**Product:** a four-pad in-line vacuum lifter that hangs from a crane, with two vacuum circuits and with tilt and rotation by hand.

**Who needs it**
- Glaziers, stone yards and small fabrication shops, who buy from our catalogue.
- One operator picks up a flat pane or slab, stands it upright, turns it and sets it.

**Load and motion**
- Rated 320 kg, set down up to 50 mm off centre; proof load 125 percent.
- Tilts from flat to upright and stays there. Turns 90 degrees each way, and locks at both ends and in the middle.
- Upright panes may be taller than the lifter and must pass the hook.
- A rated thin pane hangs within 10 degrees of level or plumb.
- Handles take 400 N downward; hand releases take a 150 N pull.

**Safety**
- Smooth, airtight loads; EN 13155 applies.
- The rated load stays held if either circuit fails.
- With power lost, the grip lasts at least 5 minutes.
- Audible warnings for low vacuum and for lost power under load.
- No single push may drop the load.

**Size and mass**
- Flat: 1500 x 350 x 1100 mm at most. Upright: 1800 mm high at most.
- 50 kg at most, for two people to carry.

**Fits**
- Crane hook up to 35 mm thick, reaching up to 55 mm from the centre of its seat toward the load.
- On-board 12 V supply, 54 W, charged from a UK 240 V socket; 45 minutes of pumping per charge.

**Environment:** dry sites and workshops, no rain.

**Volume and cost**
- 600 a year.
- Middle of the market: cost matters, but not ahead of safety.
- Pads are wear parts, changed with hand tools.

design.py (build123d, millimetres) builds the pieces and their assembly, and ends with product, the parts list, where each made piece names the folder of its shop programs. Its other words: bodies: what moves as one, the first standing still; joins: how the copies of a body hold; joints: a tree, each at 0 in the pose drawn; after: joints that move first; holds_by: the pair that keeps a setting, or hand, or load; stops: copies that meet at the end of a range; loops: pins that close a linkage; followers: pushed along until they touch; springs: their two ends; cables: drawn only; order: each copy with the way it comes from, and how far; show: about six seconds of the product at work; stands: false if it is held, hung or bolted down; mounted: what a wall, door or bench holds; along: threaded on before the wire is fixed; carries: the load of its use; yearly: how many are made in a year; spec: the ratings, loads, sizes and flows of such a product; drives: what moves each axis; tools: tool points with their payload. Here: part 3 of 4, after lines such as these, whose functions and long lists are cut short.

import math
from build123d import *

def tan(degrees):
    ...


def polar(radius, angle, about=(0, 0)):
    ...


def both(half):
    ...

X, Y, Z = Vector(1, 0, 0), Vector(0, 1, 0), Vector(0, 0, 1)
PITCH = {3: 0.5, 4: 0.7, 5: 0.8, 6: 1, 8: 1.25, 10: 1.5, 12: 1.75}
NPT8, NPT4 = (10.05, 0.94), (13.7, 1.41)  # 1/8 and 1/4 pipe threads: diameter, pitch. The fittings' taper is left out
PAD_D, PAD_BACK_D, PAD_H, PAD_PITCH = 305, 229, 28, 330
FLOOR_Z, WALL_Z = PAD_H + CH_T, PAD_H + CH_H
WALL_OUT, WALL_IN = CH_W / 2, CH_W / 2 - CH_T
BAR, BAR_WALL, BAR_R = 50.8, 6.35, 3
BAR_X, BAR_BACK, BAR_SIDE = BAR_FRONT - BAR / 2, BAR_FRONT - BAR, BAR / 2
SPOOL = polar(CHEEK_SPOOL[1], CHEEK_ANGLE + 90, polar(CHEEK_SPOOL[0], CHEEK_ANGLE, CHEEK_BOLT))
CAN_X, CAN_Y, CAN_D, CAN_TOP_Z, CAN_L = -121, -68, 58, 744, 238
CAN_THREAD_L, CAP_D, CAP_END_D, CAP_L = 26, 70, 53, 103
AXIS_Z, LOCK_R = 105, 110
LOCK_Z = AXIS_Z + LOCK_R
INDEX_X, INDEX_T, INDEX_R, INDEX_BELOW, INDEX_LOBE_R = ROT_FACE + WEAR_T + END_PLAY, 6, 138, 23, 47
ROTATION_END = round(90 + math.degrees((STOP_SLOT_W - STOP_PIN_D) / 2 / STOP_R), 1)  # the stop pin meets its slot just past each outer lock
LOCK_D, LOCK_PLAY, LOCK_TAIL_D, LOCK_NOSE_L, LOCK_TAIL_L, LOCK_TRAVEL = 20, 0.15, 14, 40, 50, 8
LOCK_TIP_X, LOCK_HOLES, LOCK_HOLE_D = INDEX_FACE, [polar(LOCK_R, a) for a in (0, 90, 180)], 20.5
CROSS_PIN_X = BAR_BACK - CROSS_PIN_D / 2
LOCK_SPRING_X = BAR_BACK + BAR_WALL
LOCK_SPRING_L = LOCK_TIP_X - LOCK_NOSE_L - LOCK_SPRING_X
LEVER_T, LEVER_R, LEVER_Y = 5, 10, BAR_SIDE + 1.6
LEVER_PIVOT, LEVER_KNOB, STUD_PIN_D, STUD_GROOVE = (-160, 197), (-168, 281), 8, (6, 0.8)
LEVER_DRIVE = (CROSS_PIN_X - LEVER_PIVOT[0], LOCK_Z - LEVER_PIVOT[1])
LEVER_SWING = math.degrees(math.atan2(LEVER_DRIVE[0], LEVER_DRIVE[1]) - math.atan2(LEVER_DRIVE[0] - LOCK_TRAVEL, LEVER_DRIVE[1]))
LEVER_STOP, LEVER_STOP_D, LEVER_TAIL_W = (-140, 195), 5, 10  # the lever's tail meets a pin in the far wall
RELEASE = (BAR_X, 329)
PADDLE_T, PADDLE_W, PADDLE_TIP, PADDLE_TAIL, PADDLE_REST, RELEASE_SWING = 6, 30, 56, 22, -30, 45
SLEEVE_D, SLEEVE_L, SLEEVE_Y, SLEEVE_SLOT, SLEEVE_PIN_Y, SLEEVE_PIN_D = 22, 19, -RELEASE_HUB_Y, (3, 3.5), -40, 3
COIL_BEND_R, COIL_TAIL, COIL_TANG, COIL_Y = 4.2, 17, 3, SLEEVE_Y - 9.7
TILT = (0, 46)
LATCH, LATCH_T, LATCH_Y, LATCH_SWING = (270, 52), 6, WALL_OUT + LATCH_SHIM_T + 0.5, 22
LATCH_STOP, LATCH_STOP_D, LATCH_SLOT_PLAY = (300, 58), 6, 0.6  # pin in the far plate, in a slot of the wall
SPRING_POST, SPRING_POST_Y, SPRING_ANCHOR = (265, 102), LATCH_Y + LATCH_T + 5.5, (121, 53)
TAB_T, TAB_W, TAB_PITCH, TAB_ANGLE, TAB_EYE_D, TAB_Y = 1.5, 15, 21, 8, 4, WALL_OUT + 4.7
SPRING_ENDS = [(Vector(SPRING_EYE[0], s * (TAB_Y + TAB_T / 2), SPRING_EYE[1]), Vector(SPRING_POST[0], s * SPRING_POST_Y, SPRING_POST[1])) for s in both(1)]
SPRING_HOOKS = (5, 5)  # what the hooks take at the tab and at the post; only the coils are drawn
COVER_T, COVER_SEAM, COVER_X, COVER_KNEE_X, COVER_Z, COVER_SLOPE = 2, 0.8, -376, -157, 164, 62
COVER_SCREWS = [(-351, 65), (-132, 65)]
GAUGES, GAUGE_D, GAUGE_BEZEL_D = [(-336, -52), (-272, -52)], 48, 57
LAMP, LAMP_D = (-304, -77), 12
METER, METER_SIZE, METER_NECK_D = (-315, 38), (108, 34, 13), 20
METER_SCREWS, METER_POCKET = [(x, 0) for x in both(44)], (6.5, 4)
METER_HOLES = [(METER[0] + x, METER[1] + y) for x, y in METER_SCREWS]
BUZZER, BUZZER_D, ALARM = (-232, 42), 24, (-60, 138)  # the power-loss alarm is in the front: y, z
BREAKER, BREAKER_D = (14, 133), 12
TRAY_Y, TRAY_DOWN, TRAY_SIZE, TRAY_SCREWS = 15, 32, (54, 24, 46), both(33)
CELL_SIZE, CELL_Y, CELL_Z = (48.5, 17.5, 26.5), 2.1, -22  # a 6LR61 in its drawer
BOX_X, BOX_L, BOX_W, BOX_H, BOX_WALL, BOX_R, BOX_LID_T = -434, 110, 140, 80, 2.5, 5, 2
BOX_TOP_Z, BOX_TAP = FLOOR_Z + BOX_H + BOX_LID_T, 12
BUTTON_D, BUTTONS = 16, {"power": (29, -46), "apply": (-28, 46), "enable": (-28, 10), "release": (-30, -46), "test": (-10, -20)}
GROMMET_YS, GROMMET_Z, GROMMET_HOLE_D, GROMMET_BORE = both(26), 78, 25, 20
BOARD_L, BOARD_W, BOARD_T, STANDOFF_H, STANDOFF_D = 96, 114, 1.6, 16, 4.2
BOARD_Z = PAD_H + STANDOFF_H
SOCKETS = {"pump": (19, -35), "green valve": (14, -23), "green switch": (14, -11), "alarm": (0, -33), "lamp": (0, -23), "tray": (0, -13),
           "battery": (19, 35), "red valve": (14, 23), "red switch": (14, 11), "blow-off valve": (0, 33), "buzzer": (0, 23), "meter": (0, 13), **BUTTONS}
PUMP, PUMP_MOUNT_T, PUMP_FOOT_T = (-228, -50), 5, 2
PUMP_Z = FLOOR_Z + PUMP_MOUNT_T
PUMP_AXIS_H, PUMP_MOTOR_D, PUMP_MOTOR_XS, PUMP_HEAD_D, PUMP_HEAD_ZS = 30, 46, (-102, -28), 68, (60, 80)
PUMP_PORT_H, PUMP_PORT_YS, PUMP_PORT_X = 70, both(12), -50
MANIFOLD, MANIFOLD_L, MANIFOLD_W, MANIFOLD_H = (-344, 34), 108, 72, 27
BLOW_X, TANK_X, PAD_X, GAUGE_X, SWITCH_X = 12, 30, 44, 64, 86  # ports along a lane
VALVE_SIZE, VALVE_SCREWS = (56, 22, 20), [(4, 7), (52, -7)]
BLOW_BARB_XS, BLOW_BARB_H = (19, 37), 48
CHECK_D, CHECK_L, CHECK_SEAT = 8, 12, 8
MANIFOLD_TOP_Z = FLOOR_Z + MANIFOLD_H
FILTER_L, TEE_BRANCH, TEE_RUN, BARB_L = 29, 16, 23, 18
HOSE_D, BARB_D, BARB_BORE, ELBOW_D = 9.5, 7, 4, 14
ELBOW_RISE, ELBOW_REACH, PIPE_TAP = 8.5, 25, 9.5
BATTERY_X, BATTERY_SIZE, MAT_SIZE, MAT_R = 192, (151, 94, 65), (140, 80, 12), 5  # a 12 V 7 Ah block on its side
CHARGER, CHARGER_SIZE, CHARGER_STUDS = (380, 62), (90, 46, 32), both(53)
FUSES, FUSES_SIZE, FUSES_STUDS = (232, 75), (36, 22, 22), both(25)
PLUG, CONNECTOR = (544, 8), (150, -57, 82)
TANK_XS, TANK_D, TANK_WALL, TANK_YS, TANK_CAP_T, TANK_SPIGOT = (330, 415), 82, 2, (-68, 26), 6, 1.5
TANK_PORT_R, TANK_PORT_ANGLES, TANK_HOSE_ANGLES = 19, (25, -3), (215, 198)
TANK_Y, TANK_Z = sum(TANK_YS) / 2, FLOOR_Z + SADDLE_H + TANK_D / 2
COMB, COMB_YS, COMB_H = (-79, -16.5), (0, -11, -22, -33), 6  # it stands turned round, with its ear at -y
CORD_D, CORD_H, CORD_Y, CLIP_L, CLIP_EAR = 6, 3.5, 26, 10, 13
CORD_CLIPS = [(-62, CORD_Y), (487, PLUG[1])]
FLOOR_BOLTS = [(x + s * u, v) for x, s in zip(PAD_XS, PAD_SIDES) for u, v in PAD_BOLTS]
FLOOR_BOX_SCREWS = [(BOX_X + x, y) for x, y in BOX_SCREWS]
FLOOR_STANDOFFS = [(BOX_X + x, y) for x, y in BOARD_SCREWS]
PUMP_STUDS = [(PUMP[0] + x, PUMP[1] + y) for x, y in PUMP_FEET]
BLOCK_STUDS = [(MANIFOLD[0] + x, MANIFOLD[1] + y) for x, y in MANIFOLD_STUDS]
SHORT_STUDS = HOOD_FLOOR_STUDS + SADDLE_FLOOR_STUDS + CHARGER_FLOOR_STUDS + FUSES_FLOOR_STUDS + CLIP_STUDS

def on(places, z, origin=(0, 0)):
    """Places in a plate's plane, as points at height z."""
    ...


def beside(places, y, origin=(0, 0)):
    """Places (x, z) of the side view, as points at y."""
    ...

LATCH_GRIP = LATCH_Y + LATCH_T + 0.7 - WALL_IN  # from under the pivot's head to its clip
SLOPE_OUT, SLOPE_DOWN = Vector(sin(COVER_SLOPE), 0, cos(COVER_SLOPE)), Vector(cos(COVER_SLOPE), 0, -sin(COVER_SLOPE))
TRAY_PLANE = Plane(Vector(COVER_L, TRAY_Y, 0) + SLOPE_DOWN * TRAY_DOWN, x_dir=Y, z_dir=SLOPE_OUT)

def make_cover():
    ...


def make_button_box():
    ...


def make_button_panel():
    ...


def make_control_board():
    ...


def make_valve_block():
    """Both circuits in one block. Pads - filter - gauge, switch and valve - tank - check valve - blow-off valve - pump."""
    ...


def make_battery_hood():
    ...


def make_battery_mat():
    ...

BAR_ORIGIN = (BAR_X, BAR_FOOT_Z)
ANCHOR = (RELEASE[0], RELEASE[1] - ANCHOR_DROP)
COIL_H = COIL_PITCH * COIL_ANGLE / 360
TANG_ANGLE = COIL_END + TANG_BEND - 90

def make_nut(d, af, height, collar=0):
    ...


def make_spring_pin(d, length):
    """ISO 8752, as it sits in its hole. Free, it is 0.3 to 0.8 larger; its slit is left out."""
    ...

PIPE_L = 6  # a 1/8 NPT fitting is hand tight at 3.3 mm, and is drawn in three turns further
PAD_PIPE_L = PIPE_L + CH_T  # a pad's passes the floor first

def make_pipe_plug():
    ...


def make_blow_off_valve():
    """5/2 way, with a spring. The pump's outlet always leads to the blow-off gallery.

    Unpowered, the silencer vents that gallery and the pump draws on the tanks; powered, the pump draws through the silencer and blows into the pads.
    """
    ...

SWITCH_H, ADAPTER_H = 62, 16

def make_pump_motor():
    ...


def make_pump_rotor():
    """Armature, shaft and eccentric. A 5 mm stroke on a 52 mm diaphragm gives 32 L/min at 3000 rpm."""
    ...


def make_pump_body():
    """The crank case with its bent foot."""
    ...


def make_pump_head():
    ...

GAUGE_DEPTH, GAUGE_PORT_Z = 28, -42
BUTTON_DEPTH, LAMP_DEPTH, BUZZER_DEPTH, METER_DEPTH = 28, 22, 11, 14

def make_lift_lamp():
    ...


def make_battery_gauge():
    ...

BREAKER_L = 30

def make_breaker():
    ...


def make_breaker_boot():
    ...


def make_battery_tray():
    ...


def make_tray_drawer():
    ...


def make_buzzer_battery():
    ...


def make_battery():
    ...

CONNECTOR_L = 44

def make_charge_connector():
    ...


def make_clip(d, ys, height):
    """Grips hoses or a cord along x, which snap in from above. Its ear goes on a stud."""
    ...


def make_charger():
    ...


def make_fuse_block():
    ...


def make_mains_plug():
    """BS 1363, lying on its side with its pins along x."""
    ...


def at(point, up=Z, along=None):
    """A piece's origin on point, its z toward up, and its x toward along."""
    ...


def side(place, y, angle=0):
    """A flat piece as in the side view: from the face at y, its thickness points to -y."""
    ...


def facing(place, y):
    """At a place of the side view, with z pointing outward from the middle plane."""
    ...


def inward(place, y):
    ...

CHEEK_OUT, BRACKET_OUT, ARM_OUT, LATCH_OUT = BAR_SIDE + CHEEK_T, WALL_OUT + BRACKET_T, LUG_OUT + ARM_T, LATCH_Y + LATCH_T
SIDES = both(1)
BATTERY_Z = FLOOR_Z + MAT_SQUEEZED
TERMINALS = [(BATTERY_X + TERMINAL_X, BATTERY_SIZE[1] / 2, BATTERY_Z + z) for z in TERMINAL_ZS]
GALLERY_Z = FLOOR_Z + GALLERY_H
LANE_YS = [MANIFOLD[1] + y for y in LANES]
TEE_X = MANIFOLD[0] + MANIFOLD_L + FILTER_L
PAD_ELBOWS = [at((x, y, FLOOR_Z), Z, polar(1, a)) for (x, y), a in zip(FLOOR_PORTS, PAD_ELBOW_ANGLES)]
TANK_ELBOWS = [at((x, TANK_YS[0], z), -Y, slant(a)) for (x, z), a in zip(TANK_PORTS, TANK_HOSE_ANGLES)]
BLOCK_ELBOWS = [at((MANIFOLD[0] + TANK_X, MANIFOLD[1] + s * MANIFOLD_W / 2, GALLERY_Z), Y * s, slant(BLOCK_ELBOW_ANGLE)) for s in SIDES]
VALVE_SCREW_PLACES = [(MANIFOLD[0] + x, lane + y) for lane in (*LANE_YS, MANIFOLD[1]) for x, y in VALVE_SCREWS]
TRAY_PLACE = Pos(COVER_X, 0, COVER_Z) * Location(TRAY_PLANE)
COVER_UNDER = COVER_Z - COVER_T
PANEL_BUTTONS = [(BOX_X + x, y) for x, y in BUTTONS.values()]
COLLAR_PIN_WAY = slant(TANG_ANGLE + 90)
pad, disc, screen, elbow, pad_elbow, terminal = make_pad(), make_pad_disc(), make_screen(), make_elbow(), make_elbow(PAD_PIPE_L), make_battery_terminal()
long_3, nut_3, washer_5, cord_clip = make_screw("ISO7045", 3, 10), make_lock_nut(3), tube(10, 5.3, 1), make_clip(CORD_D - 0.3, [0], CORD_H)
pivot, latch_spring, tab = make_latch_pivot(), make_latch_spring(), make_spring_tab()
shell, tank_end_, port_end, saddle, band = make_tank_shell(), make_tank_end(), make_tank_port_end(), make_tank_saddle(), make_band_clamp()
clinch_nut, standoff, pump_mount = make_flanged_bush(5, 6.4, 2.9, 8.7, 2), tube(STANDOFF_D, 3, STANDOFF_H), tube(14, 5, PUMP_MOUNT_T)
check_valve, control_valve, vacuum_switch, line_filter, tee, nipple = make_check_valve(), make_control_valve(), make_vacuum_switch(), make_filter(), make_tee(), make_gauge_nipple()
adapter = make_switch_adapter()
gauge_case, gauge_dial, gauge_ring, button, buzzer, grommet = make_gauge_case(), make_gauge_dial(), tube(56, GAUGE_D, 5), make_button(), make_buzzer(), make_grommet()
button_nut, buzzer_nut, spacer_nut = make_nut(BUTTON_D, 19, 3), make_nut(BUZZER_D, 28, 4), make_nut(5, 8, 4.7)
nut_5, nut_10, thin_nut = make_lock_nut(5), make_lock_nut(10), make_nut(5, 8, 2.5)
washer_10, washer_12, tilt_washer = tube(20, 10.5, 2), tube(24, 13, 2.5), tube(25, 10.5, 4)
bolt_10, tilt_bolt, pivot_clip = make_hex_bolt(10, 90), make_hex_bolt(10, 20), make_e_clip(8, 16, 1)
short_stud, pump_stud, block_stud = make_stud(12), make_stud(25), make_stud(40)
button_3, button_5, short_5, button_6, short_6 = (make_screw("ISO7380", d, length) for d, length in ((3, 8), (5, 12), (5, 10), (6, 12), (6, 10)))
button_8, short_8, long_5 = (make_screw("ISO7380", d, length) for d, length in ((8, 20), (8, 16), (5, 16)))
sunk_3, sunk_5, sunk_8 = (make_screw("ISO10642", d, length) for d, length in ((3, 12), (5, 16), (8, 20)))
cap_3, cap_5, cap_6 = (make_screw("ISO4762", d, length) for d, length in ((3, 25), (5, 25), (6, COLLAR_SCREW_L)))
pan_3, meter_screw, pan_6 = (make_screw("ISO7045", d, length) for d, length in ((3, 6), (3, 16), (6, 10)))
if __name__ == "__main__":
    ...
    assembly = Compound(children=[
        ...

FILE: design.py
        inward(LATCH_STOP, LATCH_OUT) * make_spring_pin(LATCH_STOP_D, 12),  # Latch stop pin-1
        *[facing(LATCH, s * WALL_OUT) * washer_10 for s in SIDES],  # Latch shim
        *[facing(LATCH, s * (WALL_IN + LATCH_GRIP)) * pivot for s in SIDES],  # Latch pivot
        *[inward(LATCH, s * WALL_IN) * Rot(0, 0, 180) * pivot_clip for s in SIDES],  # Pivot clip
        *[facing(SPRING_POST, s * LATCH_OUT) * thin_nut for s in SIDES],  # Post nut
        *[facing(SPRING_POST, s * (SPRING_POST_Y + 1.5)) * button_5 for s in SIDES],  # Spring post
        *[facing(SPRING_ANCHOR, s * WALL_OUT) * spacer_nut for s in SIDES],  # Tab nut
        *[side(SPRING_ANCHOR, y, TAB_ANGLE) * tab for y in (-TAB_Y, TAB_Y + TAB_T)],  # Spring tab
        *[facing(SPRING_ANCHOR, s * (TAB_Y + TAB_T)) * long_5 for s in SIDES],  # Tab screw
        *[inward(SPRING_ANCHOR, s * WALL_IN) * nut_5 for s in SIDES],  # Tab lock nut
        *[at(a, b - a) * Pos(0, 0, SPRING_HOOKS[0]) * latch_spring for a, b in SPRING_ENDS],  # Latch spring
        # ---- button box
        Pos(BOX_X, 0, FLOOR_Z) * make_button_box(),  # Button box-1
        *[at(p, -Z) * sunk_3 for p in on(FLOOR_BOX_SCREWS, PAD_H)],  # Box screw
        *[at((BOX_X + BOX_L / 2, y, GROMMET_Z), X) * grommet for y in GROMMET_YS],  # Grommet
        *[Pos(p) * standoff for p in on(FLOOR_STANDOFFS, PAD_H)],  # Standoff
        Pos(BOX_X, 0, BOARD_Z) * make_control_board(),  # Control board-1
        *[Pos(p) * pan_3 for p in on(FLOOR_STANDOFFS, BOARD_Z + BOARD_T)],  # Board screw
        Pos(BOX_X, 0, FLOOR_Z + BOX_H) * make_button_panel(),  # Button panel-1
        *[Pos(p) * button_3 for p in on(FLOOR_BOX_SCREWS, BOX_TOP_Z)],  # Panel screw
        Pos(*PANEL_BUTTONS[0], BOX_TOP_Z) * button,  # Power button-1
        *[Pos(p) * button for p in on(PANEL_BUTTONS[1:], BOX_TOP_Z)],  # Push button
        *[at(p, -Z) * button_nut for p in on(PANEL_BUTTONS, BOX_TOP_Z - BOX_LID_T)],  # Button nut
        # ---- pump and valves
        *[Pos(p) * pump_stud for p in on(PUMP_STUDS, PAD_H)],  # Pump stud
        *[Pos(p) * pump_mount for z in (FLOOR_Z, PUMP_Z + PUMP_FOOT_T) for p in on(PUMP_STUDS, z)],  # Pump mount
        *[Pos(p) * washer_5 for p in on(PUMP_STUDS, PUMP_Z + PUMP_FOOT_T + PUMP_MOUNT_T)],  # Pump washer
        *[Pos(p) * nut_5 for p in on(PUMP_STUDS, PUMP_Z + PUMP_FOOT_T + PUMP_MOUNT_T + 1)],  # Pump nut
        Pos(*PUMP, PUMP_Z) * make_pump_body(),  # Pump body-1
        Pos(*PUMP, PUMP_Z) * make_pump_motor(),  # Pump motor-1
        Pos(*PUMP, PUMP_Z) * make_pump_rotor(),  # Pump rotor-1
        Pos(*PUMP, PUMP_Z) * make_pump_head(),  # Pump head-1
        Pos(*MANIFOLD, FLOOR_Z) * make_valve_block(),  # Valve block-1
        *[Pos(p) * block_stud for p in on(BLOCK_STUDS, PAD_H)],  # Block stud
        *[Pos(p) * nut_5 for p in on(BLOCK_STUDS, MANIFOLD_TOP_Z)],  # Block nut
        *[at((MANIFOLD[0] + TANK_X, MANIFOLD[1] + s * (CHECK_SEAT + CHECK_L), GALLERY_Z), Y * -s) * check_valve for s in SIDES],  # Check valve
        *[place * elbow for place in BLOCK_ELBOWS],  # Block elbow
        at((MANIFOLD[0] + BLOW_X, MANIFOLD[1] + MANIFOLD_W / 2, GALLERY_Z), Y) * make_pipe_plug(),  # Gallery plug-1
        *[Pos(MANIFOLD[0], y, MANIFOLD_TOP_Z) * control_valve for y in LANE_YS],  # Control valve
        Pos(*MANIFOLD, MANIFOLD_TOP_Z) * make_blow_off_valve(),  # Blow-off valve-1
        *[Pos(p) * cap_3 for p in on(VALVE_SCREW_PLACES, MANIFOLD_TOP_Z + VALVE_SIZE[2])],  # Valve screw
        *[Pos(MANIFOLD[0] + GAUGE_X, y, MANIFOLD_TOP_Z) * nipple for y in LANE_YS],  # Gauge nipple
        *[Pos(MANIFOLD[0] + SWITCH_X, y, MANIFOLD_TOP_Z) * adapter for y in LANE_YS],  # Switch adapter
        *[Pos(MANIFOLD[0] + SWITCH_X, y, MANIFOLD_TOP_Z + ADAPTER_H) * vacuum_switch for y in LANE_YS],  # Vacuum switch
        *[Pos(MANIFOLD[0] + MANIFOLD_L, y, GALLERY_Z) * line_filter for y in LANE_YS],  # Filter
        *[at((TEE_X, y, GALLERY_Z), branch, X) * tee for y, branch in zip(LANE_YS, (-Y, Z))],  # Hose tee
        # ---- cover and instruments
        Pos(COVER_X, 0, COVER_Z) * make_cover(),  # Cover-1
        *[inward(p, s * (WALL_IN - COVER_T)) * clinch_nut for s in SIDES for p in COVER_SCREWS],  # Cover nut
        *[facing(p, s * WALL_OUT) * short_5 for s in SIDES for p in COVER_SCREWS],  # Cover screw
        *[Pos(p) * gauge_case for p in on(GAUGES, COVER_Z)],  # Gauge case
        *[Pos(p) * gauge_dial for p in on(GAUGES, COVER_Z)],  # Gauge dial
        *[at(p, -Z) * gauge_ring for p in on(GAUGES, COVER_UNDER)],  # Gauge ring
        Pos(*LAMP, COVER_Z) * make_lift_lamp(),  # Lift lamp-1
        at((*LAMP, COVER_UNDER), -Z) * make_nut(LAMP_D, 14, 3),  # Lamp nut-1
        Pos(*METER, COVER_Z) * make_battery_gauge(),  # Battery gauge-1
        *[Pos(p) * meter_screw for p in on(METER_HOLES, COVER_Z + METER_SIZE[2] - METER_POCKET[1])],  # Gauge screw
        *[at(p, -Z) * nut_3 for p in on(METER_HOLES, COVER_UNDER)],  # Gauge nut
        Pos(*BUZZER, COVER_Z) * buzzer,  # Low-vacuum buzzer-1
        at((COVER_X, *ALARM), -X) * buzzer,  # Power-loss buzzer-1
        *[place * buzzer_nut for place in (at((*BUZZER, COVER_UNDER), -Z), at((COVER_X + COVER_T, *ALARM), X))],  # Buzzer nut
        at((COVER_X + COVER_T, *BREAKER), -X, Z) * make_breaker(),  # Breaker-1
        at((COVER_X, *BREAKER), -X) * make_breaker_boot(),  # Breaker boot-1
        TRAY_PLACE * make_battery_tray(),  # Buzzer battery tray-1
        TRAY_PLACE * make_tray_drawer(),  # Tray drawer-1
        TRAY_PLACE * Pos(0, CELL_Y, CELL_Z) * make_buzzer_battery(),  # Buzzer battery-1
        *[TRAY_PLACE * Pos(x, 0, 2) * long_3 for x in TRAY_SCREWS],  # Tray screw
        *[TRAY_PLACE * at((x, 0, -COVER_T), -Z, Y) * nut_3 for x in TRAY_SCREWS],  # Tray nut
        # ---- battery, charger and tanks
        Pos(BATTERY_X, 0, FLOOR_Z) * make_battery_mat(),  # Battery mat-1
        Pos(BATTERY_X, 0, BATTERY_Z) * make_battery(),  # Battery-1
        Pos(TERMINALS[1]) * terminal,  # Plus terminal-1
        Pos(TERMINALS[0]) * terminal,  # Minus terminal-1

        Pos(BATTERY_X, 0, FLOOR_Z) * make_battery_hood(),  # Battery hood-1
        at(CONNECTOR, X) * make_charge_connector(),  # Charge connector-1
        Pos(*CHARGER, FLOOR_Z) * make_charger(),  # Charger-1
        Pos(*FUSES, FLOOR_Z) * make_fuse_block(),  # Fuse block-1
        at((*COMB, FLOOR_Z), Z, -X) * make_clip(HOSE_D - 0.3, COMB_YS, COMB_H),  # Hose comb-1
        *[Pos(p) * cord_clip for p in on(CORD_CLIPS, FLOOR_Z)],  # Cord clip
        Pos(*PLUG, FLOOR_Z) * make_mains_plug(),  # Mains plug-1
        *[Pos(x, TANK_Y, FLOOR_Z) * saddle for x in TANK_XS],  # Tank saddle
        *[side((x, TANK_Z), TANK_YS[1] - TANK_CAP_T) * shell for x in TANK_XS],  # Tank shell
        *[facing((x, TANK_Z), TANK_YS[1] - TANK_CAP_T) * tank_end_ for x in TANK_XS],  # Tank end
        *[side((x, TANK_Z), TANK_YS[0] + TANK_CAP_T, a) * port_end for x, a in zip(TANK_XS, TANK_PORT_ANGLES)],  # Tank port end
        *[place * elbow for place in TANK_ELBOWS],  # Tank elbow
        *[side((x, TANK_Z), TANK_Y) * band for x in TANK_XS],  # Band clamp
    ])


# ======== Hoses and wires

def run(d, finish, *corners):
    """A hose or cable on the channel, along straight runs that bends of 3.3 diameters' radius join."""
    points = [Vector(c) for c in corners]
    ways = [(b - a).normalized() for a, b in zip(points, points[1:])]
    through = [(points[0], ways[0])]
    for point, a, b in zip(points[1:], ways, ways[1:]):
        back = 3.3 * d * tan(a.get_angle(b) / 2)
        through += [(point - a * back, a), (point + b * back, b)]
    through.append((points[-1], ways[-1]))
    return {"d": d, "finish": finish, "through": [["channel", [round(v, 1) for v in p], [round(v, 3) for v in way]] for p, way in through]}


def barb_of(elbow_place, reach=11):
    return (elbow_place * Pos(reach, 0, ELBOW_RISE)).position


def comb(lane, x_in):
    """Where a hose comes down, passes under the rotation plate and leaves the comb. The lanes count from -y."""
    y = COMB[1] - COMB_YS[lane]
    return (x_in, y, COMB_Z), (COMB[0] + 19, y, COMB_Z)


def lead(socket, slot, d, *corners):
    """A lead from its socket on the board, through its slot in a grommet, into the cover."""
    x, y = SOCKETS[socket]
    gy, gz = polar(5.5, 60 * slot, (GROMMET_YS[y > 0], GROMMET_Z))
    start = (BOX_X + x, y, BOARD_Z + BOARD_T)
    return run(d, "black rubber", start, (*start[:2], gz), (BOX_X + BOX_L / 2 - 9, gy, gz), (BOX_X + BOX_L / 2 + 13, gy, gz), *corners)


RED, GREEN, WHITE = "#c8201e plastic", "#149650 plastic", "#e6e6e2 plastic"
GREEN_Y, RED_Y = LANE_YS
COMB_Z, CORD_Z = FLOOR_Z + COMB_H, FLOOR_Z + CORD_H
BRANCH_X, RUN_X, HOSE_Z = TEE_X + TEE_BRANCH, TEE_X + TEE_RUN + 4, FLOOR_Z + ELBOW_RISE
NIPPLE_X, SWITCH_AT_X, SWITCH_TOP_Z = MANIFOLD[0] + GAUGE_X, MANIFOLD[0] + SWITCH_X, MANIFOLD_TOP_Z + ADAPTER_H + SWITCH_H
GAUGE_HOSE_Z, PUMP_HOSE_Z, VALVE_SOCKET_Z = COVER_Z + GAUGE_PORT_Z, PUMP_Z + PUMP_PORT_H, MANIFOLD_TOP_Z + 29
TRAY_BACK = (TRAY_PLACE * Pos(0, 0, -TRAY_SIZE[2])).position
LEAD_Y = BATTERY_SIZE[1] / 2 + 12
SUPPLY_FORK, CHARGE_FORK = (112, LEAD_Y, 66), (274, 62, 58)  # where the two cores of each cable part
(LEAD_X, _, MINUS_Z), (_, _, PLUS_Z) = TERMINALS
FUSE_XS, FUSE_Z = [FUSES[0] + x for x in both(FUSES_SIZE[0] / 2)], FLOOR_Z + 16
CONNECTOR_ENDS = [Vector(CONNECTOR) + X * CONNECTOR_L + Z * z for z in both(1.7)]

HOSES = [
    # red circuit: the two outer pads, right tank, left gauge. Each pair of pads is centred on the load, so either circuit holds it alone.
    run(HOSE_D, RED, (BRANCH_X, RED_Y, GALLERY_Z + 12), (BRANCH_X, RED_Y, 106), (-240, 81, 103), (-330, 81, 86), (-392, 80, HOSE_Z), barb_of(PAD_ELBOWS[0])),
    run(HOSE_D, RED, (RUN_X, RED_Y, GALLERY_Z), (-139, RED_Y, GALLERY_Z), (-129, 5, 48), *comb(2, -92), (-5, -14, 66), (46, -36, 36), (104, -63, 36), (235, -63, 36), (302, -81, 36), barb_of(PAD_ELBOWS[3], 55), barb_of(PAD_ELBOWS[3])),
    run(HOSE_D, RED, barb_of(BLOCK_ELBOWS[1]), barb_of(BLOCK_ELBOWS[1], 38), (-168, 79, 70), (-162, -6, 68), *comb(1, -112), (-5, -27, 64), (88, -62, 47), (235, -56, 46), barb_of(TANK_ELBOWS[1], 118), barb_of(TANK_ELBOWS[1])),
    run(5.5, WHITE, (GAUGES[0][0], GAUGES[0][1] + 8, GAUGE_HOSE_Z), (GAUGES[0][0], -20, GAUGE_HOSE_Z), (NIPPLE_X, RED_Y, GAUGE_HOSE_Z), (NIPPLE_X, RED_Y, MANIFOLD_TOP_Z + 7)),
    # green circuit: the two inner pads, left tank, right gauge
    run(HOSE_D, GREEN, (BRANCH_X, GREEN_Y - 12, GALLERY_Z), (BRANCH_X, -22, GALLERY_Z), barb_of(PAD_ELBOWS[1], 32), barb_of(PAD_ELBOWS[1])),
    run(HOSE_D, GREEN, (RUN_X, GREEN_Y, GALLERY_Z), (-159, GREEN_Y, GALLERY_Z), (-135, 16, 36), *comb(3, -110), (-4, 17, 66), (36, 25, 36), (84, 61, 36), barb_of(PAD_ELBOWS[2], 46), barb_of(PAD_ELBOWS[2])),
    run(HOSE_D, GREEN, barb_of(BLOCK_ELBOWS[0]), barb_of(BLOCK_ELBOWS[0], 38), (-175, -14, 66), *comb(0, -118), (-5, -40, 62), (70, -62, 58), (235, -62, 56), barb_of(TANK_ELBOWS[0], 68), barb_of(TANK_ELBOWS[0])),
    run(5.5, WHITE, (GAUGES[1][0], GAUGES[1][1] + 8, GAUGE_HOSE_Z), (GAUGES[1][0], -25, GAUGE_HOSE_Z), (NIPPLE_X, GREEN_Y, GAUGE_HOSE_Z), (NIPPLE_X, GREEN_Y, MANIFOLD_TOP_Z + 7)),
    # the pump's outlet and inlet
    *[run(HOSE_D, "black rubber", (PUMP[0] + PUMP_PORT_X + 13, PUMP[1] + y, PUMP_HOSE_Z), (MANIFOLD[0] + x, PUMP[1] + y, PUMP_HOSE_Z), (MANIFOLD[0] + x, MANIFOLD[1] - 15, PUMP_HOSE_Z))
      for x, y in zip(BLOW_BARB_XS, PUMP_PORT_YS)],
]

WIRES = [
    lead("pump", 4, 4.5, (-350, PUMP[1], PUMP_Z + PUMP_AXIS_H), (PUMP[0] + PUMP_MOTOR_XS[0] - 3, PUMP[1], PUMP_Z + PUMP_AXIS_H)),
    lead("green valve", 5, 3, (-356, GREEN_Y - 4, VALVE_SOCKET_Z), (MANIFOLD[0] + 7, GREEN_Y - 4, VALVE_SOCKET_Z)),
    lead("green switch", 0, 3, (-360, -6, 148), (SWITCH_AT_X, GREEN_Y - 6, 148), (SWITCH_AT_X, GREEN_Y - 6, SWITCH_TOP_Z)),
    lead("alarm", 2, 3, (-367, ALARM[0], 102), (-367, ALARM[0], ALARM[1] - BUZZER_D / 2)),
    lead("lamp", 3, 3, (-358, LAMP[1], 92), (*LAMP, 112), (*LAMP, COVER_Z - LAMP_DEPTH)),
    lead("tray", 1, 3, (-354, -14, 131), (-222, -14, 131), TRAY_BACK - SLOPE_OUT * 24, TRAY_BACK),
    lead("battery", 0, 4.5, (-362, BREAKER[0], 96), (-362, BREAKER[0], BREAKER[1] - 14)),
    lead("red valve", 4, 3, (-356, RED_Y - 4, VALVE_SOCKET_Z), (MANIFOLD[0] + 7, RED_Y - 4, VALVE_SOCKET_Z)),
    lead("red switch", 2, 3, (-362, RED_Y, 148), (SWITCH_AT_X, RED_Y + 6, 148), (SWITCH_AT_X, RED_Y + 6, SWITCH_TOP_Z)),
    lead("blow-off valve", 3, 3, (-351, MANIFOLD[1] - 4, MANIFOLD_TOP_Z + 42), (MANIFOLD[0] + 2, MANIFOLD[1] - 4, MANIFOLD_TOP_Z + 42)),
    lead("buzzer", 5, 3, (-362, 74, 134), (BUZZER[0], 74, 134), (*BUZZER, 134), (*BUZZER, COVER_Z - BUZZER_DEPTH)),
    lead("meter", 1, 3, (-358, 48, 131), (*METER, 131), (*METER, COVER_Z - METER_DEPTH)),
    *[run(3, "black rubber", (x, y, BOX_TOP_Z - BUTTON_DEPTH), (x, y, BOARD_Z + BOARD_T)) for x, y in PANEL_BUTTONS],
    # the battery's plus through its two fuses, and its minus
    run(3, RED, (LEAD_X + 3, LEAD_Y, PLUS_Z), (178, 62, PLUS_Z), (203, 80, FUSE_Z), (FUSE_XS[0], 80, FUSE_Z)),
    run(3, RED, (FUSE_XS[0], 70, FUSE_Z), (200, 70, FUSE_Z), (178, 68, 60), (135, 69, 68), SUPPLY_FORK),
    run(2.5, RED, (FUSE_XS[1], FUSES[1], FUSE_Z), (262, FUSES[1], FUSE_Z), CHARGE_FORK),
    run(3, "black rubber", (LEAD_X - 3, LEAD_Y, MINUS_Z), SUPPLY_FORK),
    run(2.5, "black rubber", (LEAD_X + 3, LEAD_Y, MINUS_Z), CHARGE_FORK),
    # on to the breaker; to the charge connector and the charger; charger to mains
    run(CORD_D, WHITE, SUPPLY_FORK, (-8, 29, 58), (-48, CORD_Y, CORD_Z), (-152, CORD_Y, CORD_Z), (-225, MANIFOLD[1], 112), (-290, MANIFOLD[1], 136), (-318, *BREAKER), (COVER_X + COVER_T + BREAKER_L, *BREAKER)),
    run(3.5, "black rubber", CHARGE_FORK, (279, 40, 58), (277, -53, 68), (232, -53, 68), CONNECTOR_ENDS[0] + X * 14, CONNECTOR_ENDS[0]),
    run(3.5, "black rubber", CONNECTOR_ENDS[1], CONNECTOR_ENDS[1] + X * 28, (278, CONNECTOR[1], 107), (278, 20, 104), (282, CHARGER[1], 54), (CHARGER[0] - CHARGER_SIZE[0] / 2, CHARGER[1], 54)),
    run(CORD_D, "black rubber", (CHARGER[0] + CHARGER_SIZE[0] / 2, CHARGER[1], 52), (462, CHARGER[1], 58), (462, PLUG[1], CORD_Z), (497, PLUG[1], CORD_Z), (PLUG[0] - 28, PLUG[1], FLOOR_Z + 9)),
]


# ======== The product

def of(name, *numbers):
    """Copies by number."""
    return [f"{name}-{n}" for n in numbers or (1,)]


def first(name, count):
    return of(name, *range(1, count + 1))


def put(copies, way=Z, travel=60, **more):
    return {"put": copies, "from": [round(v, 4) for v in way], "travel": travel, **more}


def pair(name, travel=40, each=1, way=Y):
    """The near copies from -y, then the far ones from +y."""
    return [put(first(name, each), -way, travel), put(first(name, 2 * each)[each:], way, travel)]


def group(name, *steps):
    return {"group": name, "steps": list(steps)}


def made(folder, material, finish, **more):
    return {"folder": folder, "material": material, "finish": finish, **more}


def unit(name, finish, material, grams, *threads):
    return {"bought": name, "finish": finish, "material": material, "grams": grams, **({"threads": list(threads)} if threads else {})}


def thread(male, size, start, end):
    """size: diameter and pitch. start and end: points, or heights on the z axis."""
    start, end = ([0, 0, p] if isinstance(p, (int, float)) else list(p) for p in (start, end))
    return {"male": male, "d": size[0], "pitch": size[1], "from": start, "to": end}


YELLOW, BLACK, ZINC, CHROME, BLACK_PLASTIC = "#f7c600 paint", "#1d1e22 paint", "zinc steel", "chrome", "#1b1c1f plastic"
STEEL, STRONG_STEEL, ALLOY, FREE_STEEL, SPRING_STEEL = "mild steel S235", "structural steel S355", "alloy steel 42CrMo4", "free-cutting steel 11SMnPb30", "stainless spring steel 301"
BAR_ALUMINIUM, SHEET_ALUMINIUM, STAINLESS, BRASS, BOLT_STEEL = "aluminium 6061-T6", "aluminium 5052-H32", "stainless steel 304", "brass C360", "bolt steel 23MnB4"
PUMP_NAME, GAUGE_NAME = "DC motor 12 V 4 A with diaphragm vacuum pump 32 L/min", "vacuum gauge 0 to -100 kPa, 48 mm panel type"
TRAY_NAME = "panel holder with drawer and two contacts"
ELBOW = unit("swivel elbow 1/8 NPT x 6.3 hose barb", "brass", BRASS, 20, thread(True, NPT8, 1, -PIPE_L))

YELLOW_STEEL = ["Lift bar", "Cheek", "Rotation plate", "Lock housing", "Housing lid", "Lever stud", "Rotation lever", "Release shaft", "Release lever", "Release paddle",
                "Index plate", "Hub", "Cross tube", "Near latch arm", "Far latch arm", "Latch plate", "Latch stop plate",
                "Latch rod", "Tank shell", "Tank end", "Tank port end", "Tank saddle"]
STANDARD = {"ISO7089 M10": ["Cheek washer"], "ISO7040 M10": ["Cheek nut"], "ISO7089 M12": ["Spool washer"],
            "ISO7040 M12": ["Spool nut"], "ISO7045 M6x10": ["Canister screw"], "ISO10642 M5x16": ["Wear plate screw"],
            "ISO4762 M6x20": ["Collar screw"], "ISO2338 8x45": ["Cross pin"], "NYLON M8": ["Lever washer"], "DIN6799 6": ["Lever clip"], "ISO4762 M5x25": ["Paddle stop screw"],
            "ISO4032 M6": ["Anchor nut"], "ISO7380 M8x16": ["Knob screw"], "ISO10642 M8x20": ["Upper arm screw"],
            "ISO7380 M8x20": ["Lower arm screw", "Handle screw", "Shaft screw"], "ISO4017 M10x20": ["Tilt bolt"], "ISO7380 M6x12": ["Pad bolt"], "STUD M5x12": ["Floor stud"],
            "ISO7040 M5": ["Floor nut", "Pump nut", "Block nut", "Tab lock nut"], "ISO7380 M6x10": ["Bracket screw"], "ISO7089 M5": ["Pump washer"], "DIN6799 8": ["Pivot clip"],
            "ISO4035 M5": ["Post nut"], "ISO7380 M5x12": ["Spring post"], "ISO7380 M5x16": ["Tab screw"], "NYLON M10": ["Latch shim"], "ISO4032 M5": ["Tab nut"], "ISO10642 M3x12": ["Box screw"], "STANDOFF M3x16": ["Standoff"],
            "ISO7045 M3x6": ["Board screw"], "ISO7380 M3x8": ["Panel screw"], "STUD M5x25": ["Pump stud"], "STUD M5x40": ["Block stud"], "ISO4762 M3x25": ["Valve screw"],
            "CLINCH M5": ["Cover nut"], "CLINCH M6": ["Lid nut"], "ISO7045 M3x10": ["Tray screw"], "ISO7045 M3x16": ["Gauge screw"], "ISO10511 M3": ["Tray nut", "Gauge nut"], "ISO7380 M5x10": ["Cover screw"]}
UNPLATED = ("Knob screw", "Cross pin", "Lever washer", "Latch shim")
SPRING_PINS = {"Collar pin": (SLEEVE_PIN_D, 20, 0.7), "Lever stop pin": (LEVER_STOP_D, 16, 1.6), "Latch stop pin": (LATCH_STOP_D, 12, 1.7)}  # diameter, length, grams
POST_THREAD = thread(False, (5, PITCH[5]), *on([SPRING_POST], 0, LATCH), *on([SPRING_POST], LATCH_T, LATCH))
LOCKED_THREADS = {  # the tapped holes of screws that a nut locks
    "Lift bar": [thread(False, (6, PITCH[6]), *beside([ANCHOR], -BAR_SIDE, BAR_ORIGIN), *beside([ANCHOR], BAR_WALL - BAR_SIDE, BAR_ORIGIN))],
    "Latch plate": [POST_THREAD], "Latch stop plate": [POST_THREAD]}

PIECES = {
    **{name: made(name.lower().replace(" ", "_"), STEEL, YELLOW, threads=LOCKED_THREADS.get(name, [])) for name in YELLOW_STEEL},
    "Lift spool": made("lift_spool", FREE_STEEL, ZINC),
    "Spool sleeve": made("spool_sleeve", FREE_STEEL, ZINC),
    "Pad channel": made("pad_channel", STRONG_STEEL, YELLOW),
    "Tilt lug": made("tilt_lug", STRONG_STEEL, YELLOW),
    "Handle bracket": made("handle_bracket", BAR_ALUMINIUM, YELLOW),
    "Rotation shaft": made("rotation_shaft", ALLOY, ZINC),
    "Rotation stop pin": made("rotation_stop_pin", ALLOY, ZINC),
    "Shaft collar": made("shaft_collar", FREE_STEEL, ZINC),
    "Wear plate": made("wear_plate", "acetal (POM)", BLACK_PLASTIC),
    "Lock pin": made("lock_pin", ALLOY, ZINC),
    "Lock spring": made("lock_spring", SPRING_STEEL, "stainless steel"),
    "Paddle stop": made("paddle_stop", "acetal (POM)", BLACK_PLASTIC),
    "Spring collar": made("spring_collar", FREE_STEEL, YELLOW),
    "Return spring": made("return_spring", SPRING_STEEL, "stainless steel"),
    "Tilt bush": made("tilt_bush", "phosphor bronze", "bronze"),
    "Tilt pin": made("tilt_pin", ALLOY, ZINC),
    "Pad": made("pad", "rubber NR", "black rubber"),
    "Pad disc": made("pad_disc", BAR_ALUMINIUM, "black paint"),
    "Handle bar": made("handle_bar", BAR_ALUMINIUM, "aluminium"),
    "Grip": made("grip", "foam", "#2b2b2e rubber"),
    "Latch pivot": made("latch_pivot", FREE_STEEL, ZINC),
    "Latch spring": made("latch_spring", SPRING_STEEL, "stainless steel"),
    "Spring tab": made("spring_tab", STAINLESS, "stainless steel"),
    "Button box": made("button_box", "aluminium 6063-T6", "#d4d5d6 paint"),
    "Button panel": made("button_panel", SHEET_ALUMINIUM, "#2c4452 paint"),
    "Control board": made("control_board", "FR4", "green plastic"),
    "Valve block": made("valve_block", BAR_ALUMINIUM, "aluminium"),
    "Cover": made("cover", SHEET_ALUMINIUM, BLACK),
    "Battery hood": made("battery_hood", STEEL, BLACK),
    "Battery mat": made("battery_mat", "foam", "black rubber"),
    **{name: {"bought": size, **({} if name in UNPLATED else {"finish": ZINC})} for size, names in STANDARD.items() for name in names},
    **{name: unit(f"slotted spring pin ISO 8752 {d} x {length}", "blackened steel", "spring steel", grams) for name, (d, length, grams) in SPRING_PINS.items()},
    "Cheek bolt": unit("hexagon bolt ISO 4014 M10 x 90, class 8.8, plain shank", ZINC, BOLT_STEEL, 66, thread(True, (10, PITCH[10]), -64, -90)),
    "Spool bolt": unit("hexagon bolt ISO 4014 M12 x 90, class 8.8, plain shank", ZINC, BOLT_STEEL, 95, thread(True, (12, PITCH[12]), -60, -90)),
    "Collar shim": unit("shim rings DIN 988 22 x 30, 1 mm in all", "steel", "spring steel", 2.5),
    "Lid screw": unit("flange bolt DIN 6921 M6 x 12", ZINC, STEEL, 6, thread(True, (6, 1), 0, -12)),
    "Anchor bolt": unit("flange bolt DIN 6921 M6 x 20", ZINC, STEEL, 8, thread(True, (6, 1), 0, -20)),
    "Tilt washer": unit("heavy washer DIN 7349 M10", ZINC, STEEL, 13),
    "Top plug": unit("ribbed tube plug for 50.8 x 50.8 x 6.35", BLACK_PLASTIC, "HDPE", 14),
    "Foot plug": unit("ribbed angled tube plug for 50.8 x 50.8 x 6.35, 30 degrees", BLACK_PLASTIC, "HDPE", 18),
    "Canister": unit("document canister 58 x 315", BLACK_PLASTIC, "HDPE", 120, thread(True, (CAN_D, 3), CAN_THREAD_L - CAN_L, -CAN_L)),
    "Canister cap": unit("screw cap of the document canister", BLACK_PLASTIC, "HDPE", 60, thread(False, (CAN_D, 3), 0, -CAN_THREAD_L)),
    "Knob": unit("tapered knob 25 x 30, with M8 brass insert", BLACK_PLASTIC, "bakelite", 18, thread(False, (8, 1.25), 0, 16)),
    "Hub bush": unit("flanged bronze plain bearing 30 x 34 x 26", "bronze", "phosphor bronze", 54),
    "Release bush": unit("flanged polymer plain bearing 10 x 12 x 7", "#55585c plastic", "acetal (POM)", 1),
    "Pad screen": unit("filter screen 20 mm, 60 mesh", "stainless steel", STAINLESS, 2),
    "Pad elbow": unit("long swivel elbow 1/8 NPT x 6.3 hose barb", "brass", BRASS, 21, thread(True, NPT8, 1, -PAD_PIPE_L)),
    "Tank elbow": ELBOW, "Block elbow": ELBOW,
    "Gallery plug": unit("pipe plug 1/8 NPT", "brass", BRASS, 3.3, thread(True, NPT8, 0, -PIPE_L)),
    "Gauge nipple": unit("hose nipple M5 x 3.1 barb", "brass", BRASS, 3, thread(True, (5, 0.8), 0, -5)),
    "Hose tee": unit("female run tee 1/8 NPT x 6.3 hose barbs", "brass", BRASS, 45, thread(False, NPT8, (0, 0, 0), (PIPE_L + 2, 0, 0))),
    "Filter": unit("line filter 1/8 NPT with bowl", "brass", BRASS, 85, thread(True, NPT8, (2, 0, 0), (-PIPE_L, 0, 0)), thread(True, NPT8, (FILTER_L - 2, 0, 0), (FILTER_L + PIPE_L, 0, 0))),
    "Check valve": unit("press-in check valve cartridge 8 x 12, with O-ring and retaining barb", "brass", BRASS, 3),
    "Control valve": unit("3/2 latching solenoid vacuum valve, two coils 12 V 2.5 W, with base gasket", BLACK_PLASTIC, "PA6-GF30", 110),
    "Blow-off valve": unit("5/2 solenoid valve 12 V 2.5 W, with silencer and base gasket", BLACK_PLASTIC, "PA6-GF30", 140),
    "Switch adapter": unit("pipe adapter, male 1/8 NPT to female 1/4 NPT", "brass", BRASS, 20, thread(True, NPT8, 1, -PIPE_L), thread(False, NPT4, ADAPTER_H, ADAPTER_H - PIPE_TAP)),
    "Vacuum switch": unit("two-stage vacuum switch 1/4 NPT, 12 V 5 A: one contact closes at -58 kPa and opens at -68, the other changes over at -54", ZINC, STEEL, 120, thread(True, NPT4, 1, -7)),
    "Pump body": unit(PUMP_NAME, "aluminium", "aluminium A380", 300),
    "Pump motor": unit(PUMP_NAME, ZINC, STEEL, 330),
    "Pump rotor": unit(PUMP_NAME, "copper", STEEL, 220),
    "Pump head": unit(PUMP_NAME, BLACK_PLASTIC, "PA6-GF30", 110),
    "Pump mount": unit("rubber isolating washer 5 x 14 x 5", "black rubber", "rubber NR", 1),
    "Gauge case": unit(GAUGE_NAME, CHROME, STAINLESS, 85, thread(True, (GAUGE_D, 1.5), 0, -14)),
    "Gauge dial": unit(GAUGE_NAME, "white plastic", "ABS", 5),
    "Gauge ring": unit("gauge ring nut M48 x 1.5", BLACK_PLASTIC, "PA6", 4, thread(False, (GAUGE_D, 1.5), 0, 5)),
    "Lift lamp": unit("green LED panel lamp 12 V 20 mA", "#7fd6a4 plastic", "PC", 8, thread(True, (LAMP_D, 0.75), 0, -12)),
    "Lamp nut": unit("panel nut M12 x 0.75", ZINC, BRASS, 1.3, thread(False, (LAMP_D, 0.75), 0, 3)),
    "Battery gauge": unit("LED battery gauge 12 V 30 mA", BLACK_PLASTIC, "ABS", 45),
    "Low-vacuum buzzer": unit("panel buzzer 12 V 20 mA", CHROME, "ABS", 15, thread(True, (BUZZER_D, 1.5), 0, -BUZZER_DEPTH)),
    "Power-loss buzzer": unit("panel buzzer 9 V 10 mA", BLACK_PLASTIC, "ABS", 15, thread(True, (BUZZER_D, 1.5), 0, -BUZZER_DEPTH)),
    "Buzzer nut": unit("panel nut M24 x 1.5", BLACK_PLASTIC, "PA6", 2, thread(False, (BUZZER_D, 1.5), 0, 4)),
    "Breaker": unit("push-to-reset thermal circuit breaker 8 A", BLACK_PLASTIC, "PA6", 20, thread(True, (BREAKER_D, 1), 0, 9)),
    "Breaker boot": unit("sealing boot nut M12 x 1", "black rubber", "PVC", 4, thread(False, (BREAKER_D, 1), 0, 7)),
    "Buzzer battery tray": unit(TRAY_NAME, BLACK_PLASTIC, "PA6", 12),
    "Tray drawer": unit(TRAY_NAME, BLACK_PLASTIC, "PA6", 8),
    "Buzzer battery": unit("alkaline battery 9 V 6LR61", "#b87333 paint", STEEL, 46),
    "Power button": unit("latching push switch 16 mm, 12 V 3 A, blue lamp", "stainless steel", STAINLESS, 18, thread(True, (BUTTON_D, 1), 0, -14)),
    "Push button": unit("push switch 16 mm, 12 V 3 A", "stainless steel", STAINLESS, 16, thread(True, (BUTTON_D, 1), 0, -14)),
    "Button nut": unit("panel nut M16 x 1", ZINC, BRASS, 3, thread(False, (BUTTON_D, 1), 0, 3)),
    "Grommet": unit("cable grommet 25 x 20", "black rubber", "rubber EPDM", 2),
    "Battery": unit("sealed lead-acid battery 12 V 7 Ah", BLACK_PLASTIC, "ABS", 2150),
    "Plus terminal": unit("insulated flag receptacle 6.3 mm, 20 A, red", RED, "PA6", 2),
    "Minus terminal": unit("insulated flag receptacle 6.3 mm, 20 A, black", BLACK_PLASTIC, "PA6", 2),
    "Charge connector": unit("in-line charge connector, two poles, 12 V 5 A", BLACK_PLASTIC, "PVC", 10),
    "Charger": unit("automatic lead-acid charger 240 V to 12 V 0.75 A, double insulated", BLACK_PLASTIC, "ABS", 230),
    "Fuse block": unit("two-way blade fuse block with lid: 20 A to the breaker, 3 A to the charger", BLACK_PLASTIC, "PA6", 25),
    "Hose comb": unit("four-way hose clip 9.5", BLACK_PLASTIC, "PA6", 5),
    "Cord clip": unit("cable clamp 6", BLACK_PLASTIC, "PA6", 1),
    "Mains plug": unit("mains plug BS 1363 with 3 A fuse", BLACK_PLASTIC, "PVC", 45),
    "Band clamp": {**unit("worm-drive hose clamp 12.7 x 70-90", "stainless steel", STAINLESS, 28), "flexible": True},
}

STUDS, NUTS = first("Floor stud", len(SHORT_STUDS)), first("Floor nut", len(SHORT_STUDS))
PUMP_UNIT = of("Pump body") + of("Pump motor") + of("Pump rotor") + of("Pump head")

LATCH_STEPS = [put(of("Latch rod")), put(of("Latch plate"), -Y, 20), put(of("Latch stop plate"), Y, 20)]
VALVE_STEPS = [
    put(of("Valve block")), *pair("Check valve", 50), *pair("Block elbow"), put(of("Gallery plug"), Y, 20), put(first("Gauge nipple", 2)), put(first("Switch adapter", 2)), put(first("Vacuum switch", 2)),
    put(first("Filter", 2), X), put(first("Hose tee", 2), X), put(first("Control valve", 2) + of("Blow-off valve")), put(first("Valve screw", 6))]
COVER_STEPS = [
    group("tray", put(of("Tray drawer")), put(of("Buzzer battery"), TRAY_PLANE.y_dir, 30), put(of("Buzzer battery tray"), -SLOPE_OUT)),
    put(of("Cover")), *pair("Cover nut", 20, 2, -Y), put(of("Power-loss buzzer"), -X, 30), put(of("Buzzer nut", 2), X, 20), put(first("Gauge case", 2) + first("Gauge dial", 2)), put(first("Gauge ring", 2), -Z),
    put(of("Lift lamp") + of("Battery gauge") + of("Low-vacuum buzzer")), put(first("Gauge screw", 2)), put(of("Lamp nut") + first("Gauge nut", 2) + of("Buzzer nut"), -Z),
    put(of("Breaker"), X, 20), put(of("Breaker boot"), -X, 30), put(["@tray"], SLOPE_OUT), put(first("Tray screw", 2), SLOPE_OUT, 20), put(first("Tray nut", 2), -SLOPE_OUT, 15)]
CHANNEL_STEPS = [
    *[group(f"pad {n}", put(of("Pad disc", n)), put(of("Pad", n), -Z), put(of("Pad screen", n), -Z)) for n in (1, 2, 3, 4)],
    *[group(f"tank {n}", put(of("Tank shell", n)), put(of("Tank end", n), Y, 20), put(of("Tank port end", n), -Y, 20), put(of("Tank elbow", n), -Y, 20)) for n in (1, 2)],
    *[group(f"handle {n}", put(of("Handle bar", n)), put(of("Grip", n), Y, 200)) for n in (1, 2)],
    group("bail", *LATCH_STEPS), group("valves", *VALVE_STEPS), group("cover", *COVER_STEPS),
    group("panel", put(of("Button panel")), put(of("Power button") + first("Push button", 4)), put(first("Button nut", 5), -Z)),
    put(of("Pad channel")), put(STUDS + first("Pump stud", 4) + first("Block stud", 2) + first("Standoff", 6), -Z),
    *pair("Handle bracket"), *pair("Bracket screw", 20, 2, -Y), put(["@handle 1", "@handle 2"]), *pair("Handle screw", 30, 2),
    put(of("Button box"), Z, 150), put(first("Box screw", 4), -Z, 20), put(first("Grommet", 2), X, 20),
    put(of("Control board"), Z, 90), put(first("Board screw", 6), Z, 90),
    put(first("Pump mount", 4)), put(PUMP_UNIT), put(first("Pump mount", 8)[4:], Z, 100), put(first("Pump washer", 4), Z, 100), put(first("Pump nut", 4), Z, 100), put(["@valves"]), put(first("Block nut", 2), Z, 80),
    put(first("Tank saddle", 2) + of("Charger") + of("Fuse block") + of("Hose comb") + first("Cord clip", len(CORD_CLIPS))),
    put(of("Battery mat")), put(of("Battery")), put(of("Battery hood"), Z, 90), put(NUTS, Z, 90), put(of("Plus terminal") + of("Minus terminal"), Y, 12),
    put(["@tank 1", "@tank 2"]), {"put": first("Band clamp", 2), "in_place": "opened"}, put(of("Charge connector") + of("Mains plug")),
    put(["@panel"]), put(first("Panel screw", 4), Z, 20),
    put([f"@pad {n}" for n in (1, 2, 3, 4)], -Z), put(first("Pad bolt", len(FLOOR_BOLTS)), Z, 100), put(first("Pad elbow", 4)),
    put(["@cover"], Z, 130), *pair("Cover screw", 20, 2),
    put(["@bail"], Z, 100), put(first("Latch shim", 2), -X, 25), *pair("Latch pivot", 20), put(first("Pivot clip", 2), X, 15), put(of("Latch stop pin"), Y, 20),
    *pair("Post nut"), *pair("Spring post"), *pair("Tab nut"), *pair("Spring tab"), *pair("Tab screw"), *pair("Tab lock nut", 15, way=-Y), *pair("Latch spring")]
YOKE_STEPS = [
    put(of("Index plate")), put(of("Hub"), X), put(first("Cross tube", 2), X), put(first("Tilt lug", 2), X, 100),
    put(of("Hub bush", 1), -X, 30), put(of("Hub bush", 2), X, 30), *pair("Tilt bush"),
    put(of("Near latch arm"), -Y), put(of("Far latch arm"), Y), *pair("Upper arm screw"), *pair("Lower arm screw")]
RELEASE_STEPS = [put(of("Release shaft")), put(of("Release paddle"), -Z), put(of("Release lever"), Y), put(of("Knob", 2), Y), put(of("Knob screw", 2), -Y)]
LEVER_STEPS = [put(of("Rotation lever")), put(of("Knob", 1), Y), put(of("Knob screw", 1), -Y)]
FRAME_STEPS = [
    group("lid", put(of("Housing lid")), put(of("Lid nut"), X, 15)),
    put(of("Lift bar")), put(of("Rotation plate"), X), put(of("Lock housing"), -X), put(of("Lever stud"), Y, 70),
    put(of("Top plug"), Z, 30), {"put": of("Foot plug"), "path": [[0, 0, -22], [-60, 0, 0]]},
    put(of("Rotation shaft"), -X, 110), put(first("Shaft screw", 4), -X, 30), put(of("Rotation stop pin"), X, 30), put(of("Wear plate"), X, 100), put(first("Wear plate screw", 2), X, 30),
    put(["@lid"]), put(of("Lid screw"), -X, 20), put(of("Lock spring"), X, 80), put(of("Lock pin"), X, 100), put(of("Cross pin"), Y),
    put(of("Lever washer") + of("Lever stop pin"), Y, 20), put(["@rotation lever"], Y, 30), put(of("Lever clip"), -X, 15),
    *pair("Release bush"), put(of("Paddle stop"), Y), put(first("Paddle stop screw", 2), Y), put(["@release lever"], Y, 100),
    put(of("Anchor nut"), -Y), put(of("Return spring"), -Y), put(of("Anchor bolt"), -Y), put(of("Spring collar"), -Y), put(of("Collar pin"), COLLAR_PIN_WAY, 30),
    put(["@yoke"], X, 100), put(of("Collar shim"), X, 30), put(of("Shaft collar"), X, 30), put(first("Collar screw", 3), X, 30),
    group("spool", put(of("Lift spool")), put(of("Spool sleeve"), Y)), *pair("Cheek"), put(["@spool"]), *pair("Cheek washer", 20, 2), put(first("Cheek bolt", 2), -Y, 100), put(first("Cheek nut", 2), Y, 30),
    *pair("Spool washer", 20), put(of("Spool bolt"), -Y, 100), put(of("Spool nut"), Y, 30),
    put(of("Canister"), -Y), put(first("Canister screw", 2), -Y, 80), put(of("Canister cap"), -Z, 35)]
LAST_STEPS = [put(["@channel"], -Z, 150), put(of("Tilt pin"), -Y, 210), *pair("Tilt washer"), *pair("Tilt bolt")]


def copies_in(*steps):
    """Every copy that these steps put in, those of their groups too."""
    return [copy for step in steps for copy in (copies_in(*step["steps"]) if "group" in step else step["put"]) if copy[0] != "@"]


BODIES = {"spool": of("Lift spool"),
          "yoke": copies_in(*YOKE_STEPS),
          "latch": copies_in(*LATCH_STEPS) + of("Latch stop pin") + first("Post nut", 2) + first("Spring post", 2),
          "pump rotor": of("Pump rotor"),
          "lock pin": of("Lock pin") + of("Cross pin"),
          "rotation lever": copies_in(*LEVER_STEPS),
          "release lever": copies_in(*RELEASE_STEPS) + of("Spring collar") + of("Collar pin")}
for body, steps in (("lift frame", FRAME_STEPS), ("channel", CHANNEL_STEPS + LAST_STEPS)):
    BODIES[body] = [copy for copy in copies_in(*steps) if not any(copy in others for others in BODIES.values())]

WELDS = [("Lift bar-1", "Rotation plate-1"), ("Lift bar-1", "Lock housing-1"), ("Lock housing-1", "Lever stud-1"),
         ("Release shaft-1", "Release lever-1"), ("Release shaft-1", "Release paddle-1"), ("Index plate-1", "Hub-1"),
         ("Latch rod-1", "Latch plate-1"), ("Latch rod-1", "Latch stop plate-1"),
         *[both_ for n in (1, 2) for both_ in ((f"Cross tube-{n}", "Hub-1"), (f"Cross tube-{n}", f"Tilt lug-{n}"), ("Index plate-1", f"Tilt lug-{n}"),
                                               (f"Tank shell-{n}", f"Tank end-{n}"), (f"Tank shell-{n}", f"Tank port end-{n}"))]]  # all MIG: butt seams where a cross tube lies flush with hub or lug
PRESSED = {"Rotation plate-1": of("Rotation shaft") + of("Rotation stop pin"), "Housing lid-1": of("Lid nut"), "Lift bar-1": first("Release bush", 2) + of("Lever stop pin") + of("Top plug") + of("Foot plug"),
           "Lock pin-1": of("Cross pin"), "Spring collar-1": of("Collar pin"), "Release shaft-1": of("Collar pin"), "Hub-1": first("Hub bush", 2),
           "Latch stop plate-1": of("Latch stop pin"), "Valve block-1": first("Check valve", 2), "Cover-1": first("Cover nut", 4), "Battery-1": of("Plus terminal") + of("Minus terminal"),
           "Pad channel-1": STUDS + first("Pump stud", 4) + first("Block stud", 2) + first("Standoff", 6),
           **{f"Tilt lug-{n}": of("Tilt bush", n) for n in (1, 2)}, **{f"Handle bar-{n}": of("Grip", n) for n in (1, 2)}, **{f"Pad-{n}": of("Pad screen", n) for n in (1, 2, 3, 4)}}


RATED_N, CHANNEL_N, OFF_CENTRE = 3140, 235, 50  # upright, the pads' middle lies under the rotation axis, and the load may be set so much further off
ROTATION_NM = round((RATED_N * OFF_CENTRE + (RATED_N + CHANNEL_N) * (AXIS_Z - TILT[1])) / 1000)


def in_side_view(place, y=0):
    return [place[0], y, place[1]]


def air(inlet, outlet):
    return {"of": "air", "bar": 0.7, "in": [round(v, 2) for v in inlet], "out": [round(v, 2) for v in outlet], "bore": 3.5}


product = {
    "name": "Four-pad inline vacuum lifter, 320 kg",
    "yearly": 600,
    "pieces": PIECES,
    "bodies": BODIES,
    # Screws without a lock nut go in with medium thread locker, and pipe threads with sealant.
    # The mains plug only lies in the channel, tethered by the clip on its cord; the charge connector hangs on its two leads.
    "joins": [*[[a, b, "weld"] for a, b in WELDS],
              *[[copy, host, "press"] for host, copies in PRESSED.items() for copy in copies],
              *[[f"Pad-{n}", f"Pad disc-{n}", "overmould"] for n in (1, 2, 3, 4)],
              *[[f"Band clamp-{n}", f"{name}-{n}", "clamp"] for n in (1, 2) for name in ("Tank shell", "Tank saddle")],
              *[[copy, "Button box-1", "snap"] for copy in first("Grommet", 2)],
              ["Tray drawer-1", "Buzzer battery tray-1", "snap"], ["Battery mat-1", "Pad channel-1", "glue"], ["Mains plug-1", "Pad channel-1", "rests"]],

    # Flat, the hand holds the tilt; upright, the latch does. That the rotation is unlocked only when upright is a rule for the operator, with no interlock
    "joints": [
        {"name": "swing", "type": "hinge", "on": "spool", "moves": "lift frame", "at": in_side_view(SPOOL), "axis": [0, 1, 0], "holds_by": "load"},
        {"name": "rotation", "type": "hinge", "on": "lift frame", "moves": "yoke", "at": [INDEX_X, 0, AXIS_Z], "axis": [1, 0, 0], "range": list(both(ROTATION_END)),
         "after": {"tilt": 90, "lock pin": LOCK_TRAVEL}, "holds_by": ["Lock pin-1", "Index plate-1"]},
        {"name": "tilt", "type": "hinge", "on": "yoke", "moves": "channel", "at": in_side_view(TILT), "axis": [0, -1, 0], "range": [0, 90], "holds_by": "hand"},
        {"name": "latch", "type": "hinge", "on": "channel", "moves": "latch", "at": in_side_view(LATCH), "axis": [0, 1, 0], "range": [0, LATCH_SWING]},
        {"name": "release lever", "type": "hinge", "on": "lift frame", "moves": "release lever", "at": in_side_view(RELEASE), "axis": [0, -1, 0], "range": [0, RELEASE_SWING]},
        {"name": "rotation lever", "type": "hinge", "on": "lift frame", "moves": "rotation lever", "at": in_side_view(LEVER_PIVOT, LEVER_Y), "axis": [0, -1, 0], "range": [0, LEVER_SWING]},
        {"name": "lock pin", "type": "slide", "on": "lift frame", "moves": "lock pin", "at": [LOCK_TIP_X, 0, LOCK_Z], "axis": [-1, 0, 0], "range": [0, LOCK_TRAVEL]},
        {"name": "pump", "type": "hinge", "on": "channel", "moves": "pump rotor", "at": [*PUMP, PUMP_Z + PUMP_AXIS_H], "axis": [1, 0, 0]}],
    # The pump is the only motor: tilt and rotation are worked by hand.
    "drives": [{"joint": "pump", "by": ["Pump motor-1", "Pump rotor-1"], "rated": 0.11, "peak": 0.4, "speed": 18000}],
    "stops": [{"joint": "rotation", "at": angle, "between": ["Rotation stop pin-1", "Index plate-1"]} for angle in both(ROTATION_END)]
             + [{"joint": "tilt", "at": angle, "between": ["Near latch arm-1", "Pad channel-1"]} for angle in (0, 90)]
             + [{"joint": "latch", "at": angle, "between": ["Latch stop pin-1", "Pad channel-1"]} for angle in (0, LATCH_SWING)]
             + [{"joint": "release lever", "at": angle, "between": ["Release paddle-1", "Paddle stop-1"]} for angle in (0, RELEASE_SWING)]
             + [{"joint": "rotation lever", "at": LEVER_SWING, "between": ["Rotation lever-1", "Lever stop pin-1"]}]
             + [{"joint": "lock pin", "at": travel, "between": ["Cross pin-1", stop]} for travel, stop in ((0, "Lift bar-1"), (LOCK_TRAVEL, "Lock housing-1"))],
    "loops": [{"between": ["rotation lever", "lock pin"], "type": "slot", "at": [CROSS_PIN_X, LEVER_Y + LEVER_T / 2, LOCK_Z], "axis": [0, 1, 0], "along": in_side_view(LEVER_DRIVE)}],
    "followers": [{"joint": "latch", "between": ["Latch rod-1", "Near latch arm-1", "Release paddle-1"], "toward": -1}],
    "springs": [*[{"copy": f"Latch spring-{n}", "from": ["channel", list(a)], "to": ["latch", list(b)]} for n, (a, b) in enumerate(SPRING_ENDS, 1)],
                {"copy": "Lock spring-1", "from": ["lift frame", [LOCK_SPRING_X, 0, LOCK_Z]], "to": ["lock pin", [LOCK_SPRING_X + LOCK_SPRING_L, 0, LOCK_Z]]},
                {"copy": "Return spring-1", "from": ["lift frame", [ANCHOR[0], COIL_Y, ANCHOR[1] - COIL_BEND_R]],
                 "to": ["release lever", in_side_view(polar(8, TANG_ANGLE, RELEASE), COIL_Y + COIL_H)]}],
